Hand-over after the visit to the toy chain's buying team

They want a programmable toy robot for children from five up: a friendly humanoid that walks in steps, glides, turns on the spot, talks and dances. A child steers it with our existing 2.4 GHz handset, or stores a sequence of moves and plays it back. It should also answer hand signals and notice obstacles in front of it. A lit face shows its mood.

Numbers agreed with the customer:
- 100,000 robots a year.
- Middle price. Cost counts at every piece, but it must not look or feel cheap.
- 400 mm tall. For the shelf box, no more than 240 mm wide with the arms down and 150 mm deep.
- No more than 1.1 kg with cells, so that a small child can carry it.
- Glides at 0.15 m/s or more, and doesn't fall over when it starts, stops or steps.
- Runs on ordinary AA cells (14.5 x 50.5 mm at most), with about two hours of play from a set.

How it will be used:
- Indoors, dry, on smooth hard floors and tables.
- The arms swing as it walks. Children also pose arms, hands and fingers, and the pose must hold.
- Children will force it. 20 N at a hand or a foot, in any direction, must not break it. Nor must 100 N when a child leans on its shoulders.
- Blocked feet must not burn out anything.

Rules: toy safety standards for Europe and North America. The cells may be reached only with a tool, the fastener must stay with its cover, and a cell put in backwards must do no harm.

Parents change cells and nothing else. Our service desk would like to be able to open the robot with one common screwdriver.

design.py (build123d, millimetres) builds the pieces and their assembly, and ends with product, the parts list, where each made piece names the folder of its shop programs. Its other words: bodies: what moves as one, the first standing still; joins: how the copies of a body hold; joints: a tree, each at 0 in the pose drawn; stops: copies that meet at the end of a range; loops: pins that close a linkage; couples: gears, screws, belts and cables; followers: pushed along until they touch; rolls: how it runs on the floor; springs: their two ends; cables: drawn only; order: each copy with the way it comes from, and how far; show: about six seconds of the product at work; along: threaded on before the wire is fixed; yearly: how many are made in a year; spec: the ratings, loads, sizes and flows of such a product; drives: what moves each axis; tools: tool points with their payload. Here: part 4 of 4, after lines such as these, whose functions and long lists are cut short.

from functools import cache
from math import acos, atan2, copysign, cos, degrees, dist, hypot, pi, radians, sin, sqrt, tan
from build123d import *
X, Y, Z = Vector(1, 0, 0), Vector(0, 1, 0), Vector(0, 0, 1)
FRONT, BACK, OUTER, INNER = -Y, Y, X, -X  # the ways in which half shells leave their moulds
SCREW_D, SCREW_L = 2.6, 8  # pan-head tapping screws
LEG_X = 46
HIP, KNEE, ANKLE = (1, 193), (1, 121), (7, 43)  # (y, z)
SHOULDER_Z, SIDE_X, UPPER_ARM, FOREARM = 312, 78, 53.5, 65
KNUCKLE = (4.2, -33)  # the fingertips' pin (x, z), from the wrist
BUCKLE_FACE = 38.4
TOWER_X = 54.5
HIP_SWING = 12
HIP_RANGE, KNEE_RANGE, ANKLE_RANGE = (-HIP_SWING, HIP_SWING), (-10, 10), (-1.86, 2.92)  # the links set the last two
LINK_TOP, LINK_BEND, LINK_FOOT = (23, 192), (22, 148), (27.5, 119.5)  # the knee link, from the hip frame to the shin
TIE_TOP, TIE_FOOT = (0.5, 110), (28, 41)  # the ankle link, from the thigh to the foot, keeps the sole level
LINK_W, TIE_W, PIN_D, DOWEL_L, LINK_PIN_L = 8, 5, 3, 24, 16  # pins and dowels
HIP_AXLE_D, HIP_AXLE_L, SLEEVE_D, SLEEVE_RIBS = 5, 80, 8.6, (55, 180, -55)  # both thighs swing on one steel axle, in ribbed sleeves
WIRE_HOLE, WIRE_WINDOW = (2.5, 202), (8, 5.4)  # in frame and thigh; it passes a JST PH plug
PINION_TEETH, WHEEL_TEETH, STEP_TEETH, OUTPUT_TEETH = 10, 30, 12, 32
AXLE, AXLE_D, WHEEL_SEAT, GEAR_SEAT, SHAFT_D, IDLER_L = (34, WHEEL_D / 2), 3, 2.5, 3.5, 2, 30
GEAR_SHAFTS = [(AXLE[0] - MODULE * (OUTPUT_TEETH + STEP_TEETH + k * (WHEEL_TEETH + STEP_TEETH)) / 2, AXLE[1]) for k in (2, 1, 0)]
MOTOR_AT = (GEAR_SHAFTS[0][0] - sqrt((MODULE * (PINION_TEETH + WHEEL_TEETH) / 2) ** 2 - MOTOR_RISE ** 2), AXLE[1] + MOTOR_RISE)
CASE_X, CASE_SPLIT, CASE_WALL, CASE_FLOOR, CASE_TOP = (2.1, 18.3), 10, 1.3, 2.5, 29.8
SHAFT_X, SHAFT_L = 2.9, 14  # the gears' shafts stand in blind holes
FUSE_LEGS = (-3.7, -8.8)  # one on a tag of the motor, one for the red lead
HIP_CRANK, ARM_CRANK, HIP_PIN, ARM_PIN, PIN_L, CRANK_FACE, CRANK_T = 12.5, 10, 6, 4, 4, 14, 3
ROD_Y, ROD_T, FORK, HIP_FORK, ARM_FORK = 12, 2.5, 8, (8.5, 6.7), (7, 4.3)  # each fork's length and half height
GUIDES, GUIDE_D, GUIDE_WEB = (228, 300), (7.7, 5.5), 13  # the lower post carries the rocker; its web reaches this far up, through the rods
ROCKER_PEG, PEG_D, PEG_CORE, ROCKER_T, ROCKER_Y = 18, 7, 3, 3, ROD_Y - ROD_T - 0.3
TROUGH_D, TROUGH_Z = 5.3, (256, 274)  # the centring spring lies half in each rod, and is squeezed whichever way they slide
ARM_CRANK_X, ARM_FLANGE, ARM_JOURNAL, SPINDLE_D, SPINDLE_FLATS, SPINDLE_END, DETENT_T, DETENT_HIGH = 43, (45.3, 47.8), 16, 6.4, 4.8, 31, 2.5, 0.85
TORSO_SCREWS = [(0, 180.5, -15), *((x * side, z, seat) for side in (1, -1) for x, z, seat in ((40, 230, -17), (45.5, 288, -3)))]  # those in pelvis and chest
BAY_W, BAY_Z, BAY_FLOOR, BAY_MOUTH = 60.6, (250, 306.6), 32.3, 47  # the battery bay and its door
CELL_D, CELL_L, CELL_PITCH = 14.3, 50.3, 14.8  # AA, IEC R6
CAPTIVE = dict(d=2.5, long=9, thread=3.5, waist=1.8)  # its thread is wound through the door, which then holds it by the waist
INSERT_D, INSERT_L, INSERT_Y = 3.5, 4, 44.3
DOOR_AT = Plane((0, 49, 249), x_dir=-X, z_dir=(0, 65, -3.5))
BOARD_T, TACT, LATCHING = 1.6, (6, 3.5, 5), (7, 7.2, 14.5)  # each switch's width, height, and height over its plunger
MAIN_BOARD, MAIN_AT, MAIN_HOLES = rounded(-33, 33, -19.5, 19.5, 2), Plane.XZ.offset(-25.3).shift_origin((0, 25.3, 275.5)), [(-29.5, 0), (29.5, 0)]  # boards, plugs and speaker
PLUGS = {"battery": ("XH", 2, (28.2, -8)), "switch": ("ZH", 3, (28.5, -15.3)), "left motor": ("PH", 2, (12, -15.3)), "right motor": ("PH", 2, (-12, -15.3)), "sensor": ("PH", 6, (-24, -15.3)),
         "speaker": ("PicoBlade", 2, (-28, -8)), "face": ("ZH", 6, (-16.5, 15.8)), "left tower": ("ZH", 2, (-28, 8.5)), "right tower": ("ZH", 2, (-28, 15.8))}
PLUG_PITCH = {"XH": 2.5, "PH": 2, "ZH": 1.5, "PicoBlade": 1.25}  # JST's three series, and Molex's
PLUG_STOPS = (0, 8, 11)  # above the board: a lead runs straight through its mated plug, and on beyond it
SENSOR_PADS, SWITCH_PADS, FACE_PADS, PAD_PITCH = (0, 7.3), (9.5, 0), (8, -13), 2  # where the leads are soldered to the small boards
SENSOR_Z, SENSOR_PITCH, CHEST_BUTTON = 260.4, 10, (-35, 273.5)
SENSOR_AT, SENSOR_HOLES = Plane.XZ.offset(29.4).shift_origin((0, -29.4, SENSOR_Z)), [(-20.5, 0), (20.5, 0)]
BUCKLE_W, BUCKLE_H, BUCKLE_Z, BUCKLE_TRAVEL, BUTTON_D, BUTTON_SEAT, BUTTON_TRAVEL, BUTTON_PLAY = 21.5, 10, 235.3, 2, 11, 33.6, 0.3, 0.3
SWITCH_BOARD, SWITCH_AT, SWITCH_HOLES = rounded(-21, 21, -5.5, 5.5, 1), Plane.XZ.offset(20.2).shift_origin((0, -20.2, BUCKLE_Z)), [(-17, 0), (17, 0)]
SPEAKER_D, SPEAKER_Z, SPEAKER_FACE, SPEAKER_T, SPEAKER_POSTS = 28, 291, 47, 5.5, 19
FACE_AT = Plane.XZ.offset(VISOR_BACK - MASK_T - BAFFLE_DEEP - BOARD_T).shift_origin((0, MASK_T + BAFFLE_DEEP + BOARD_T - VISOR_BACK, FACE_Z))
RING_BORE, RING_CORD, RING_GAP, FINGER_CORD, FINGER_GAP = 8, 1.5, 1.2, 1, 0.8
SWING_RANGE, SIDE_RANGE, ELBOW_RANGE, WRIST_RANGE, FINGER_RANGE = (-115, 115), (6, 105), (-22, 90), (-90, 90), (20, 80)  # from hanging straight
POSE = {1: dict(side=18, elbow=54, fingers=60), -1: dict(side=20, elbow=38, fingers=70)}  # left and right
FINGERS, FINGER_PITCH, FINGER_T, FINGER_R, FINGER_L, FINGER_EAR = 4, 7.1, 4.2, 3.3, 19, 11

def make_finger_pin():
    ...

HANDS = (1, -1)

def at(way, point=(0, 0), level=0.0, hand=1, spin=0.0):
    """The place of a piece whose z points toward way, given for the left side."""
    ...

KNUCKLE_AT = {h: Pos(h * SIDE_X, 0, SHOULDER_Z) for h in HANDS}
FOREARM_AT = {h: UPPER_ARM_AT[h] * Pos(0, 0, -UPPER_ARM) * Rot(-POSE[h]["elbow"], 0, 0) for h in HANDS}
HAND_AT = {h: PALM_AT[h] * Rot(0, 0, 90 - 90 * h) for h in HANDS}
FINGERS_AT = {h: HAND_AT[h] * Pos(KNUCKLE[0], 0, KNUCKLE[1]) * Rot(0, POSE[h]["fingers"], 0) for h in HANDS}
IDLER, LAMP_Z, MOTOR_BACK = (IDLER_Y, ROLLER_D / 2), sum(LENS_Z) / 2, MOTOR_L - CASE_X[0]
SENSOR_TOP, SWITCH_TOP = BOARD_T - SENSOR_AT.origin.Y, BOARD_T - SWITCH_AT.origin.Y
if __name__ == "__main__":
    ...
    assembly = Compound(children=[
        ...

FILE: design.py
        *[HAND_AT[h] * at(Y, KNUCKLE) * make_finger_pin() for h in HANDS],  # Finger pin
    ])


# ---------------------------------------------------------------- the product
WHITE, NAVY, BLACK, NATURAL, PLATED = "#f2f2f5 plastic", "#14235c plastic", "black plastic", "#ebe8dc plastic", "nickel"
LIMBS = (("left", 1, 1), ("right", -1, 2))  # name, hand, number of its copy in each pair
MOULDED = {
    ("ABS", WHITE): ["Torso back", "Torso front", "Yoke front", "Yoke back", "Helmet front", "Helmet back", "Battery door", "Chest button", "Speaker clamp", "Hip frame left", "Hip frame right", "Thigh plate",
                     "Knee link", "Ankle link", *(f"{link} {half} {side}" for link in ("Thigh", "Forearm") for half in ("outer", "inner") for side, *_ in LIMBS)],
    ("ABS", NAVY): ["Sensor panel", "Buckle button", "Shin plate", "Sole", "Hand back", "Palm left", "Palm right", "Fingertips",
                    *(f"{link} {half} {side}" for link in ("Shin", "Foot") for half in ("outer", "inner") for side, *_ in LIMBS),
                    *(f"{link} {half} {side}" for link in ("Knuckle", "Upper arm") for half in ("front", "back") for side, *_ in LIMBS)],
    ("ABS", BLACK): ["Face baffle", "Gearcase", "Gearcase cover", "Wheel"],
    ("acetal (POM)", NATURAL): ["Pushrod", "Rocker", "Hip crank", "Shoulder crank", "Shoulder spindle", "Detent disc", "Motor pinion", "Step gear", "Output gear", "Clutch disc", "Roller"],
    ("PC", "#d9a066 clear plastic"): ["Visor"],
    ("PC", "#b9b9ff clear plastic"): ["Tower lens"],
    ("TPE", "black rubber"): ["Tyre"],
}
MADE = {**MOULDED,
        ("PET", "#1b2a3a plastic"): ["Face mask"],
        ("steel DC01", PLATED): ["Bridge contact", "End contact"],
        ("spring steel", "steel"): ["Clutch spring", "Detent spring", "Centring spring"],
        ("spring steel", PLATED): ["Cell spring"],
        ("cold-heading steel C10C", PLATED): ["Link pin", "Drive axle", "Finger pin"],
        ("FR4", "green"): ["Main board", "Switch board"],
        ("FR4", "black"): ["Sensor board", "Face board"]}
MOTOR_NAME, TACT_NAME, LATCHING_NAME = "brushed DC motor 130, 3-6 V 8000 rpm, knurled shaft", "tact switch 6 x 6 x 5, 50 mA", "latching push switch 7 x 7, 30 V 0.1 A"
BOUGHT = {
    f"TAPPING {SCREW_D}x{SCREW_L}": [f"{use} screw" for use in ("Torso", "Yoke", "Chest", "Helmet", "Baffle", "Guide", "Frame", "Hip", "Thigh", "Shin", "Foot", "Drive", "Detent", "Upper arm", "Forearm", "Hand",
                                                              "Speaker", "Crank", "Gearcase", "Knuckle", "Sensor board", "Switch board", "Main board", "Face board", "Sole", "Idler")],
    f"ISO2338 {PIN_D}x{DOWEL_L}": ["Link dowel"], f"ISO2338 {SHAFT_D}x{SHAFT_L}": ["Gear shaft"], f"ISO2338 {SHAFT_D}x{IDLER_L}": ["Idler axle"], f"ISO2338 {HIP_AXLE_D}x{HIP_AXLE_L}": ["Hip axle"],
    f"INSERT M{CAPTIVE['d']}x{INSERT_L}": ["Door insert"],
    f"ORING {RING_BORE}x{RING_CORD}": [f"{joint} friction ring" for joint in ("Shoulder", "Elbow", "Wrist")], f"ORING {SHAFT_D}x{FINGER_CORD}": ["Finger friction ring"], "CELL AA": ["Cell"], "LED 5": ["Tower lamp"],
}
pieces = {name: {"folder": name.lower().replace(" ", "_"), "material": material, "finish": finish} for (material, finish), names in MADE.items() for name in names}
pieces |= {name: {"bought": kind} for kind, names in BOUGHT.items() for name in names}
pieces |= {f"{use} washer": {"bought": "wide washer ISO 7093 M3", "material": "steel", "finish": "zinc steel", "grams": 0.35} for use in ("Guide", "Idler", "Detent")}
pieces |= {
    "Motor": {"bought": MOTOR_NAME, "material": "steel", "finish": "zinc steel", "grams": 12},
    "Motor rotor": {"bought": MOTOR_NAME, "material": "steel", "finish": "steel", "grams": 5},
    "Motor capacitor": {"bought": "ceramic disc capacitor 100 nF 50 V, motor suppression", "material": "ceramic", "finish": "#c8782a paint", "grams": 0.2},
    "Motor fuse": {"bought": "resettable PTC fuse, radial, 0.25 A hold, 60 V", "material": "ceramic", "finish": "#d8b23a paint", "grams": 0.3},
    "Door screw": {"bought": "captive pan-head screw M2.5 x 9, waisted", "material": "steel", "finish": PLATED, "grams": 0.5,
                   "threads": [{"male": True, "d": CAPTIVE["d"], "pitch": 0.45, "from": [0, 0, CAPTIVE["thread"] - CAPTIVE["long"]], "to": [0, 0, -CAPTIVE["long"]]}]},
    "Speaker": {"bought": "loudspeaker 28 mm, 32 ohm 0.5 W", "material": "steel", "finish": BLACK, "grams": 6},
    "Gesture switch": {"bought": TACT_NAME, "material": "PA6", "finish": BLACK, "grams": 0.2},
    "Gesture switch plunger": {"bought": TACT_NAME, "material": "PA6", "finish": BLACK, "grams": 0.05},
    "Power switch": {"bought": LATCHING_NAME, "material": "PA6", "finish": BLACK, "grams": 0.6},
    "Power switch plunger": {"bought": LATCHING_NAME, "material": "PA6", "finish": WHITE, "grams": 0.15},
}
pieces["Face mask"]["flexible"] = True  # film


def some(name, count, first=1):
    return [f"{name}-{first + k}" for k in range(count)]


def put(copies, way=None, travel=40):
    return {"put": [copies] if isinstance(copies, str) else copies, **({"from": list(way), "travel": travel} if way else {})}


def group(name, *steps):
    return {"group": name, "steps": list(steps)}


def hinge(name, on, moves, place, axis=X, **words):
    return {"name": name, "type": "hinge", "on": on, "moves": moves, "at": list(place), "axis": list(axis), **words}


def turned_with(place, way):
    """A direction of a link, as the link stands."""
    return (place * Pos(way)).position - place.position


bodies, joins, joints, stops, loops, couples, followers, springs, drives, tools, limb_steps = {"trunk": ["Torso back-1"]}, *([] for _ in range(10))

def leg(side, h, n):
    """Lists a leg's bodies, joints and steps; its foot drive is the same on both sides."""
    one, own = lambda name: f"{name}-{n}", lambda name, each: some(name, each, each * (n - 1) + 1)
    outer, inner = (lambda link, half=half: f"{link} {half} {side}-1" for half in ("outer", "inner"))
    spot, out, frame = lambda point: (h * LEG_X, *point), OUTER * h, f"Hip frame {side}-1"
    dowels, gears, shafts, wheels, tyres, rollers = own("Link dowel", 3), own("Step gear", 3), own("Gear shaft", 3), own("Wheel", 2), own("Tyre", 2), own("Roller", 2)
    thigh, shin, foot, axle, rotor = (f"{side} {name}" for name in ("thigh", "shin", "foot", "axle", "rotor"))
    bodies.update({
        thigh: [outer("Thigh"), inner("Thigh"), *map(one, ("Thigh plate", "Hip screw", "Hip crank", "Crank screw")), *own("Thigh screw", 2), dowels[0]],
        shin: [outer("Shin"), inner("Shin"), one("Shin plate"), *own("Shin screw", 2), dowels[1]],
        foot: [outer("Foot"), inner("Foot"), *map(one, ("Sole", "Gearcase", "Gearcase cover", "Motor", "Motor capacitor", "Motor fuse", "Idler washer", "Idler screw")),
               *own("Foot screw", 2), *own("Sole screw", 4), *own("Gearcase screw", 2), *own("Drive screw", 2), *shafts, dowels[2]],
        f"{side} knee link": [one("Knee link")], f"{side} ankle link": [one("Ankle link")], rotor: [one("Motor rotor"), one("Motor pinion")],
        **{f"{side} gear {k + 1}": [gear] for k, gear in enumerate(gears)},
        axle: [*map(one, ("Drive axle", "Output gear", "Clutch disc", "Clutch spring")), *wheels, *tyres],  # past its peak torque the output gear slips on the axle
        f"{side} idler": [one("Idler axle"), *rollers]})
    joins.extend([a, b, "press"] for a, b in [(one("Link pin"), frame), (one("Motor pinion"), one("Motor rotor")), *zip(tyres, wheels), *((shaft, one("Gearcase")) for shaft in shafts),
                                              *((hub, one("Drive axle")) for hub in (one("Clutch disc"), *wheels)), *((roller, one("Idler axle")) for roller in rollers),
                                              *zip(dowels, map(inner, ("Thigh", "Shin", "Foot")))])
    joins.extend([one(name), one("Motor"), "solder"] for name in ("Motor capacitor", "Motor fuse"))
    # The wheels swing the leg by way of the floor, the pushrods' spring centres it, and the links carry knee and ankle along
    joints.extend([
        hinge(f"{side} hip", "trunk", thigh, spot(HIP), range=HIP_RANGE, holds_by="load"),
        hinge(f"{side} knee", thigh, shin, spot(KNEE), range=KNEE_RANGE, holds_by="load"), hinge(f"{side} ankle", shin, foot, spot(ANKLE), range=ANKLE_RANGE, holds_by="load"),
        hinge(f"{side} knee link", "trunk", f"{side} knee link", spot(LINK_TOP)), hinge(f"{side} ankle link", thigh, f"{side} ankle link", spot(TIE_TOP)),
        hinge(axle, foot, axle, spot(AXLE)), hinge(f"{side} idler", foot, f"{side} idler", spot(IDLER)), hinge(rotor, foot, rotor, spot(MOTOR_AT)),
        *(hinge(f"{side} gear {k + 1}", foot, f"{side} gear {k + 1}", (h * LEG_X + CASE_SPLIT, *shaft)) for k, shaft in enumerate(GEAR_SHAFTS))])
    stops.extend({"joint": f"{side} {joint}", "at": end, "between": [inner("Thigh"), frame]}  # the frame's slot stops all three, through the links
                 for joint, ends in (("hip", HIP_RANGE), ("knee", KNEE_RANGE), ("ankle", ANKLE_RANGE)) for end in ends)
    loops.extend([{"between": [f"{side} knee link", shin], "at": spot(LINK_FOOT), "axis": X}, {"between": [f"{side} ankle link", foot], "at": spot(TIE_FOOT), "axis": X},
                  {"between": [f"{side} rod", thigh], "type": "slot", "along": Y, "at": (h * (CRANK_FACE - 2), HIP[0] + HIP_CRANK, HIP[1]), "axis": X}])
    train = [(axle, one("Output gear")), *((f"{side} gear {k + 1}", gears[k]) for k in (2, 1, 0)), (rotor, one("Motor pinion"))]
    ratios = (OUTPUT_TEETH / STEP_TEETH, WHEEL_TEETH / STEP_TEETH, WHEEL_TEETH / STEP_TEETH, WHEEL_TEETH / PINION_TEETH)
    couples.extend({"follows": fast[0], "drive": slow[0], "ratio": -ratio, "between": [fast[1], slow[1]]} for slow, fast, ratio in zip(train, train[1:], ratios))
    drives.append({"joint": axle, "by": [one("Motor"), one("Motor rotor")], "rated": 0.03, "peak": 0.05, "speed": 960, "brake": False})  # the clutch sets the peak
    limb_steps.extend([
        group(f"{side} clutch", put(one("Drive axle")), *(put(one(name), X) for name in ("Clutch spring", "Output gear", "Clutch disc"))),
        *(group(f"{side} wheel {k + 1}", put(wheels[k]), put(tyres[k], X * way, 15)) for k, way in enumerate(HANDS)),
        group(f"{side} drive", put(one("Gearcase")), put([one("Motor"), one("Motor rotor")], -X), put(one("Motor capacitor"), Z), put(one("Motor fuse"), Z),
              put(one("Motor pinion"), X), put(shafts, X), *(put(gear, X) for gear in gears), put(f"@{side} clutch", X, 60), put(one("Gearcase cover"), X), put(own("Gearcase screw", 2), -X),
              put(f"@{side} wheel 1", X), put(f"@{side} wheel 2", -X)),
        group(f"{side} rollers", put(one("Idler axle")), put(rollers[0], X), put(rollers[1], -X)),
        group(f"{side} sole", put(one("Sole")), put(f"@{side} drive", Z), put(own("Drive screw", 2), Z), put(f"@{side} rollers", -Z), put(one("Idler washer"), -Z), put(one("Idler screw"), -Z)),
        group(f"{side} hip", put(inner("Thigh")), put(dowels[0], out), put(frame, -out, 60), put(one("Hip crank"), -out), put(one("Crank screw"), -out)),
        # The leg is stacked on its inner halves; the motor's lead is laid in, and its plug passed through the hip, before the outer halves close it.
        group(f"{side} leg", put(inner("Shin")), put(dowels[1], out), put(inner("Foot"), out, 60), put(dowels[2], out), {"put": [f"@{side} hip"], "path": [list(out * 35), [0, 0, 60]]}, put(one("Knee link"), out), put(one("Link pin"), out),
              put(one("Ankle link"), out), put(one("Thigh plate"), out), put(one("Shin plate"), out), put(f"@{side} sole", -Z), put(outer("Thigh"), out), put(one("Hip screw"), out), put(own("Thigh screw", 2), -out, 60),
              put(outer("Foot"), out), put(own("Foot screw", 2), -out, 50), put(own("Sole screw", 4), -Z), put(outer("Shin"), out, 50), put(own("Shin screw", 2), -out, 50))])


def arm(side, h, n):
    """Lists an arm's bodies, joints and steps, with the pushrod on its side."""
    one, own = lambda name: f"{name}-{n}", lambda name, each: some(name, each, each * (n - 1) + 1)
    front, back, outer, inner = (lambda link, half=half: f"{link} {half} {side}-1" for half in ("front", "back", "outer", "inner"))
    crank, knuckle, upper, forearm, hand, fingers, rod, disc = (f"{side} {name}" for name in ("crank", "knuckle", "upper arm", "forearm", "hand", "fingers", "rod", "detent"))
    rings = own("Finger friction ring", 2)
    pose, palm_copy, out, detent = POSE[h], f"Palm {side}-1", turned_with(FOREARM_AT[h], OUTER * h), [one(f"Detent {name}") for name in ("disc", "spring", "washer", "screw")]
    bodies.update({
        rod: [one("Pushrod")], crank: [one("Shoulder crank")], knuckle: [front("Knuckle"), back("Knuckle"), one("Knuckle screw"), one("Shoulder spindle"), *detent[1:]], disc: detent[:1],
        upper: [front("Upper arm"), back("Upper arm"), one("Shoulder friction ring"), *own("Upper arm screw", 2)],
        forearm: [outer("Forearm"), inner("Forearm"), one("Elbow friction ring"), *own("Forearm screw", 2)],
        hand: [one("Hand back"), palm_copy, one("Hand screw"), one("Finger pin"), one("Wrist friction ring"), *rings], fingers: [one("Fingertips")]})
    joins.append([one("Finger pin"), one("Hand back"), "press"])
    tools.append({"on": one("Fingertips"), "at": (FINGERS_AT[h] * Pos(0, 0, -FINGER_L)).position, "payload_kg": 0})  # the open claws are rated for no load
    set_by_hand = [("shoulder swing", crank, knuckle, Pos(h * ARM_FLANGE[0], 0, SHOULDER_Z), -X, SWING_RANGE, 0, [one("Detent disc"), one("Shoulder crank")],
                    [back("Upper arm"), "Yoke back-1", front("Upper arm"), "Yoke front-1"]),  # the hoods stop an arm sooner the closer it hangs
                   ("shoulder side", knuckle, upper, KNUCKLE_AT[h], FRONT * h, SIDE_RANGE, pose["side"], [one("Shoulder friction ring"), back("Knuckle")], [front("Upper arm"), front("Knuckle")] * 2),
                   ("elbow", upper, forearm, FOREARM_AT[h], -X, ELBOW_RANGE, pose["elbow"], [one("Elbow friction ring"), front("Upper arm")], [outer("Forearm"), back("Upper arm"), outer("Forearm"), front("Upper arm")]),
                   ("wrist", forearm, hand, HAND_AT[h], Z, WRIST_RANGE, 0, [one("Wrist friction ring"), outer("Forearm")], [one("Hand back"), inner("Forearm")] * 2),
                   ("fingers", hand, fingers, FINGERS_AT[h], Y, FINGER_RANGE, pose["fingers"], [rings[0], one("Fingertips")], [one("Fingertips"), one("Hand back")] * 2)]
    joints.extend([{"name": rod, "type": "slide", "on": "trunk", "moves": rod, "at": (0, ROD_Y, GUIDES[0]), "axis": Z}, hinge(crank, "trunk", crank, (h * ARM_FLANGE[0], 0, SHOULDER_Z))])
    for name, on, moves, place, axis, ends, angle, holds, meet in set_by_hand:
        joints.append(hinge(f"{side} {name}", on, moves, place.position, turned_with(place, axis), range=[end - angle for end in ends], holds_by=holds))
        stops.extend({"joint": f"{side} {name}", "at": end - angle, "between": between} for end, between in zip(ends, (meet[:2], meet[2:])))
    seat = h * (ARM_CRANK_X - DETENT_T), 0, SHOULDER_Z
    joints.append({"name": disc, "type": "slide", "on": knuckle, "moves": disc, "at": seat, "axis": INNER * h, "range": [0, DETENT_HIGH]})
    followers.append({"joint": disc, "between": [detent[0], one("Shoulder crank")], "toward": -1})
    springs.append({"copy": detent[1], "from": [knuckle, (h * SPINDLE_END, 0, SHOULDER_Z)], "to": [disc, seat]})
    loops.extend([{"between": [rod, "rocker"], "type": "slot", "along": X, "at": (h * ROCKER_PEG, ROD_Y, GUIDES[0]), "axis": Y},
                  {"between": [f"{LIMBS[2 - n][0]} rod", crank], "type": "slot", "along": Y, "at": (h * (ARM_CRANK_X - 2), ARM_CRANK, SHOULDER_Z), "axis": X}])
    limb_steps.extend([
        group(hand, put(one("Hand back")), put(palm_copy, -out), put(one("Hand screw"), -out), *(put(ring, turned_with(HAND_AT[h], way), 20) for ring, way in zip(rings, (FRONT, BACK))),
              put(one("Fingertips"), turned_with(FINGERS_AT[h], -Z)), put(one("Finger pin"), turned_with(HAND_AT[h], Y)),
              {"put": [one("Wrist friction ring")], "in_place": "opened"}),  # it stays whole, and is stretched over the flange
        group(f"{side} shoulder cap", put(back("Upper arm")), put(one("Shoulder friction ring"), FRONT)),
        group(f"{side} elbow cap", put(inner("Forearm")), put(one("Elbow friction ring"), out)),
        group(f"{side} arm", put(front("Knuckle")), put(one("Shoulder spindle"), BACK), put(back("Knuckle"), BACK), put(one("Knuckle screw"), BACK), *(put(copy, INNER * h) for copy in (one("Shoulder crank"), *detent)),
              put(front("Upper arm"), FRONT), put(f"@{side} shoulder cap", BACK), put(own("Upper arm screw", 2), BACK), put(f"@{side} elbow cap", -out), put(f"@{hand}", out, 50), put(outer("Forearm"), out), put(own("Forearm screw", 2), -out))])


for limb in LIMBS:
    leg(*limb)
    arm(*limb)
bodies |= {"rocker": ["Rocker-1"], "chest button": ["Chest button-1"], "gesture switch": ["Gesture switch plunger-1"], "buckle button": ["Buckle button-1", "Power switch plunger-1"]}
bodies["left rod"].append("Centring spring-1")
springs.append({"copy": "Centring spring-1", "from": ["left rod", (0, ROD_Y, TROUGH_Z[0])], "to": ["right rod", (0, ROD_Y, TROUGH_Z[1])], "window": True})
SPRUNG_CONTACTS = ["Bridge contact-1", "Bridge contact-3", "Bridge contact-2", "End contact-2"]  # under the minus end of each cell
joins += [["Hip axle-1", "Hip frame left-1", "press"], ["Door insert-1", "Torso back-1", "press"], *([coil, plate, "solder"] for coil, plate in zip(some("Cell spring", 4), SPRUNG_CONTACTS))]
# The battery contacts' barbs bite into the bay's hooks, and keep them down
joins += [["Gesture switch-1", "Sensor board-1", "solder"], ["Power switch-1", "Switch board-1", "solder"], ["Buckle button-1", "Power switch plunger-1", "press"], *([lamp, "Yoke back-1", "glue"] for lamp in some("Tower lamp", 2))]
joints += [hinge("rocker", "trunk", "rocker", (0, ROCKER_Y, GUIDES[0]), Y),
           {"name": "chest button", "type": "slide", "on": "trunk", "moves": "chest button", "at": (CHEST_BUTTON[0], -BUTTON_SEAT, CHEST_BUTTON[1]), "axis": BACK, "range": [0, BUTTON_PLAY + BUTTON_TRAVEL]},
           {"name": "gesture switch", "type": "slide", "on": "trunk", "moves": "gesture switch", "at": (CHEST_BUTTON[0], -SENSOR_TOP, CHEST_BUTTON[1]), "axis": BACK, "range": [0, BUTTON_TRAVEL]},
           {"name": "buckle button", "type": "slide", "on": "trunk", "moves": "buckle button", "at": (0, -BUCKLE_FACE, BUCKLE_Z), "axis": BACK, "range": [0, BUCKLE_TRAVEL]}]
stops += [{"joint": "chest button", "at": 0, "between": ["Chest button-1", "Sensor panel-1"]}, {"joint": "chest button", "at": BUTTON_PLAY + BUTTON_TRAVEL, "between": ["Gesture switch plunger-1", "Gesture switch-1"]},
          {"joint": "buckle button", "at": 0, "between": ["Buckle button-1", "Torso front-1"]}, {"joint": "buckle button", "at": BUCKLE_TRAVEL, "between": ["Power switch plunger-1", "Power switch-1"]}]
followers.append({"joint": "gesture switch", "between": ["Gesture switch plunger-1", "Chest button-1"], "pushed": True})  # the switch's own dome pushes it back


def rod_step(side, h, n):
    """A pushrod comes down behind the hip's axle, slips sideways on its crank's pin, and is tilted back on the posts."""
    return {"put": [f"Pushrod-{n}"], "turn": {"at": (0, HIP[0] + HIP_CRANK, HIP[1]), "axis": X, "angle": 18}, "path": [[-h * (PIN_L + 0.4), 0, 0], [0, -2, 11], [0, -14, 0], [0, -8, 25], [0, -70, 0]]}


order = [
    *limb_steps,
    group("legs", put("@left leg"), put("Hip axle-1", -X, 60), put("@right leg", -X, 60), put(some("Frame screw", 2), X, 80)),
    group("head", put("Helmet front-1"), *(put(name + "-1", BACK) for name in ("Visor", "Face mask", "Face baffle")), put(some("Baffle screw", 2), BACK), put("Face board-1", BACK), put(some("Face board screw", 2), BACK),
          put("Helmet back-1", BACK), put(some("Helmet screw", 2), BACK, 50)),
    group("sensor", put("Sensor board-1"), put(["Gesture switch-1", "Gesture switch plunger-1"], FRONT)),
    group("panel", put("Sensor panel-1"), put("Chest button-1", BACK), put("@sensor", BACK), put(some("Sensor board screw", 2), BACK)),
    group("switch", put("Switch board-1"), put(["Power switch-1", "Power switch plunger-1"], FRONT)),
    group("yoke", put("Yoke front-1"), put("Speaker-1", BACK, 60), put("Speaker clamp-1", BACK, 60), put(some("Speaker screw", 2), BACK, 60), put(some("Tower lens", 2), BACK)),
    group("chest", put("Torso front-1"), put("Buckle button-1", BACK, 60), put("@switch", BACK, 50), put(some("Switch board screw", 2), BACK), put("@panel", FRONT), put("@yoke", FRONT, 60), put(some("Chest screw", 5), BACK, 50)),
    group("towers", put("Yoke back-1"), put(some("Tower lamp", 2), FRONT)),
    *(group(f"contact {n + 1}", put(plate), put(f"Cell spring-{n + 1}", Z * (-1) ** n, 15)) for n, plate in enumerate(SPRUNG_CONTACTS)),
    put("Torso back-1"), put("Door insert-1", BACK), *(put(f"@contact {n + 1}", BACK) for n in range(4)), put("End contact-1", BACK), put("Main board-1", FRONT), put(some("Main board screw", 2), FRONT),
    put("@towers", BACK, 70), put("@legs", FRONT, 120), rod_step(*LIMBS[0]), put("Centring spring-1", FRONT), rod_step(*LIMBS[1]),
    put("Rocker-1", FRONT, 60), put(some("Guide washer", 2), FRONT, 60), put(some("Guide screw", 2), FRONT, 60), put("@left arm", FRONT, 100), put("@right arm", FRONT, 100), put("@head", FRONT, 80),
    # Every lead is plugged in here, while the torso lies open; the chest's three are long enough for it to lie beside, and fold into the empty front.
    put("@chest", FRONT, 130), put(some("Torso screw", len(TORSO_SCREWS)), BACK, 80), put(some("Yoke screw", 2), BACK, 70),
    put(some("Cell", 4), BACK), {"put": ["Battery door-1"], "turn": {"at": (0, DOOR_AT.origin.Y, BAY_Z[0]), "axis": -X, "angle": 8}, "path": [[0, 1, 4], [0, 30, 0]]}, put("Door screw-1", BACK),
]


def lead(d, finish, stops):
    """A wire or ribbon through (body, point) stops."""
    points = [Vector(point) for _, point in stops]
    ways = [(b - a).normalized() for a, b in zip(points, points[1:])]
    return {"d": d, "finish": finish, "through": [[body, point, (a + b).normalized()] for (body, _), point, a, b in zip(stops, points, [ways[0], *ways], [*ways, ways[-1]])]}


def pair(d, stops):
    """A red and a black wire, to each side of (body, point, offset) stops."""
    return [lead(d, f"{colour} plastic", [(body, Vector(point) + offset * side) for body, point, offset in stops]) for colour, side in (("red", -1), ("black", 1))]


def plug(name, way):
    """The stops of the wire in one way of a plug, counted from 0."""
    series, ways, (u, v) = PLUGS[name]
    return [MAIN_AT.from_local_coords((u + PLUG_PITCH[series] * (way - (ways - 1) / 2), v, BOARD_T + height)) for height in PLUG_STOPS]


def from_plug(name):
    return [("trunk", (first + second) / 2, (second - first) / 2) for first, second in zip(plug(name, 0), plug(name, 1))]


def ribbon(name, cores, plane, pads, *way):
    """The cores of a ribbon, which part at its ends to the pitch of plug and pads."""
    stops = [*((Vector(point), 0.9) for point in way), *((plane.from_local_coords((*pads, z)), PAD_PITCH) for z in (-3, 0))]
    run = lambda core: [*plug(name, core), *(point + X * pitch * (core - (cores - 1) / 2) for point, pitch in stops)]
    return [lead(0.9, "grey plastic" if core else "red plastic", [("trunk", point) for point in run(core)]) for core in range(cores)]


def motor_pair(side, h):
    """Down the torso, through the windows over the hip's axle, and down the leg in front of its pivots, with a bow between each two."""
    middle, (y, z), apart = h * LEG_X, WIRE_HOLE, Y * 0.6
    way = [("trunk", 12, 6, 256), ("trunk", 11, 0, 240), ("trunk", 8, 0, 214), ("trunk", 11, y - 0.5, z + 2), ("trunk", 19, y, z), (f"{side} thigh", 27, y, z), (f"{side} thigh", 37, y - 1, z + 1), (f"{side} thigh", 43.5, -7, z - 2), (f"{side} thigh", 41, -13, 184),
           (f"{side} thigh", 36, -16, 155), (f"{side} thigh", 42, -9, 124), (f"{side} thigh", 42, -5.5, 106), (f"{side} shin", 37, -12, 84), (f"{side} shin", 43, -4, 60), (f"{side} foot", 43, -2, 49)]
    ends, spread = Vector(middle - MOTOR_BACK + 2.3, MOTOR_AT[0] + (3 + FUSE_LEGS[1]) / 2, MOTOR_AT[1] + 11.2), Y * (3 - FUSE_LEGS[1]) / 2  # the fuse's free leg, and the motor's other tag
    return pair(1.1, [*from_plug(f"{side} motor"), *((body, (h * x, *rest), X * 0.6 if n < 2 else apart) for n, (body, x, *rest) in enumerate(way)),
                      (f"{side} foot", (middle - 7, -8, 37), Y), (f"{side} foot", ends + (5, 0, 4.2), spread), (f"{side} foot", ends, spread)])


def tower_pair(side, h, *crossing):
    """In front of the pushrods, through the notch in the torso's top, and up the tower to the lamp's legs."""
    way = [(25, 5, 297), (23, 2, 309), (25, 0.5, 318.5), (31, 0, 321.3), (33.5, 0, 326), (38, 0, 334.5), (44.5, 0, 337.3), (49, 0.5, 339.2), (50.5, 2, 344.5), (TOWER_X, 4, 351)]
    return pair(0.9, [*from_plug(f"{side} tower"), *(("trunk", point, Z * 0.5) for point in crossing), *(("trunk", (h * x, y, z), (X if n < 2 or n > 8 else Y) * 0.5) for n, (x, y, z) in enumerate(way)),
                      ("trunk", (h * TOWER_X, 4, LAMP_Z - 0.3), X * 1.1)])


def battery_lead(finish, side, *way):
    tag = Vector(side * 1.5 * CELL_PITCH, BAY_FLOOR - 3.6, BAY_Z[1] - 0.6)
    return lead(1.3, finish, [("trunk", point) for point in (*plug("battery", 0 if side > 0 else 1), *way, tag + (0, -5, -3), tag)])


# Supply rails:
#   6 V from four AA cells, 1.5 A at most: battery leads, 1.5 A resettable fuse, a MOSFET against reversed cells, and one whose gate the buckle's switch works (switch ribbon). It feeds
#     both foot motors (0.15 A gliding, 0.35 A with the clutch slipping, 0.55 A seized, each): a bridge of four MOSFETs each (AO3400A, AO3401A, 4 A); a 26 AWG pair down each leg; a 0.25 A resettable fuse on each motor;
#     five face lamps (face ribbon): a ULN2003; two tower lamps (tower pairs): a MOSFET; the speaker (speaker pair, 0.1 A): an SS8050 behind the voice chip.
#   3.3 V from an MCP1703, 70 mA: controller, radio, voice chip, and the infrared lamps, receiver and gesture switch (sensor ribbon).
# The controller's timers ramp each start, stop and reversal over 0.25 s (0.85 m/s2): the toes would lift at 1.5 m/s2, and the heel is then the skid.
# They also pulse the lamps down to a mean of 8 mA each, and speech fills half the time at most: the mean draw is then 2.9 W.
# There are no brakes or encoders. The buckle's switch cuts the drives. The handset that steers and programmes the robot is a controller of its own, and is left out.
cables = [
    battery_lead("red plastic", 1, (26, 10.5, 274), (24, 13.5, 286), (23, 18.5, 296)), battery_lead("black plastic", -1, (27, 9, 274), (17, 15, 283), (6, 18, 291), (-6, 18.5, 296), (-16, 18.5, 298.5)),
    *motor_pair("left", 1), *motor_pair("right", -1), *tower_pair("left", 1, (-23, 6.5, 285), (0, 5.5, 286.5), (19, 5.5, 289)), *tower_pair("right", -1),
    *pair(0.9, [*from_plug("speaker"), *(("trunk", point, X * 0.5) for point in ((-30, 4, 271), (-30, -3, 286), (-26, -9, 300), (-16, -16, 303), (1, -17, 298), (6, -17, 286), (3, -23, 279.5), (0, -31, 279))),
                ("trunk", (0, 2.6 - SPEAKER_FACE, SPEAKER_Z - 10.5), X * 3)]),
    *ribbon("switch", 2, SWITCH_AT, SWITCH_PADS, (29, 4, 264), (26, -1, 282), (20, -7, 300), (20, -14, 286), (20, -10, 262), (13, -9, 243)),
    *ribbon("sensor", 6, SENSOR_AT, SENSOR_PADS, (-24, 5, 256), (-23, 1, 240), (-22, -6, 226), (-21, -13, 237), (-19, -9, 258), (-14, -4, 280), (-9, -10, 290), (-4, -15, 277)),
    *ribbon("face", 6, FACE_AT, FACE_PADS, (-15, 6, 295), (-11, 3, 305), (-5, 3, 318), (0, 6, 329), (6, 8, 342)),
]

STEP = 25  # how far a step carries the robot
product = {
    "name": "Programmable walking and gliding toy robot",
    "yearly": 100000,
    "pieces": pieces, "bodies": bodies, "joins": joins, "joints": joints, "stops": stops, "loops": loops, "couples": couples, "followers": followers, "springs": springs, "drives": drives, "tools": tools, "cables": cables, "order": order,
    "rolls": {"along": FRONT, "wheels": [[f"{side} {joint}", f"{wheel}-{2 * n}"] for side, _, n in LIMBS for joint, wheel in (("axle", "Tyre"), ("idler", "Roller"))]},
    "show": [{"light": True, "seconds": 0.4},
             *({"move": {"left hip": HIP_SWING * (-1) ** k, "roll": STEP * (k + 1)}, "seconds": 0.6} for k in range(4)),
             {"move": {"left hip": 0, "roll": 300}, "seconds": 1.2},
             {"move": {"left shoulder side": 45, "right shoulder side": 45, "left elbow": 30, "right elbow": 50, "left wrist": 60, "right wrist": -60, "left fingers": 20, "right fingers": -45}, "seconds": 1},
             {"move": {"left shoulder swing": 60, "right shoulder swing": 60, "roll": 200}, "seconds": 1}],
    "spec": {"size": [None, None, 400], "grams": 820, "volts": 6, "watts": 2.9, "run_hours": 2},
}
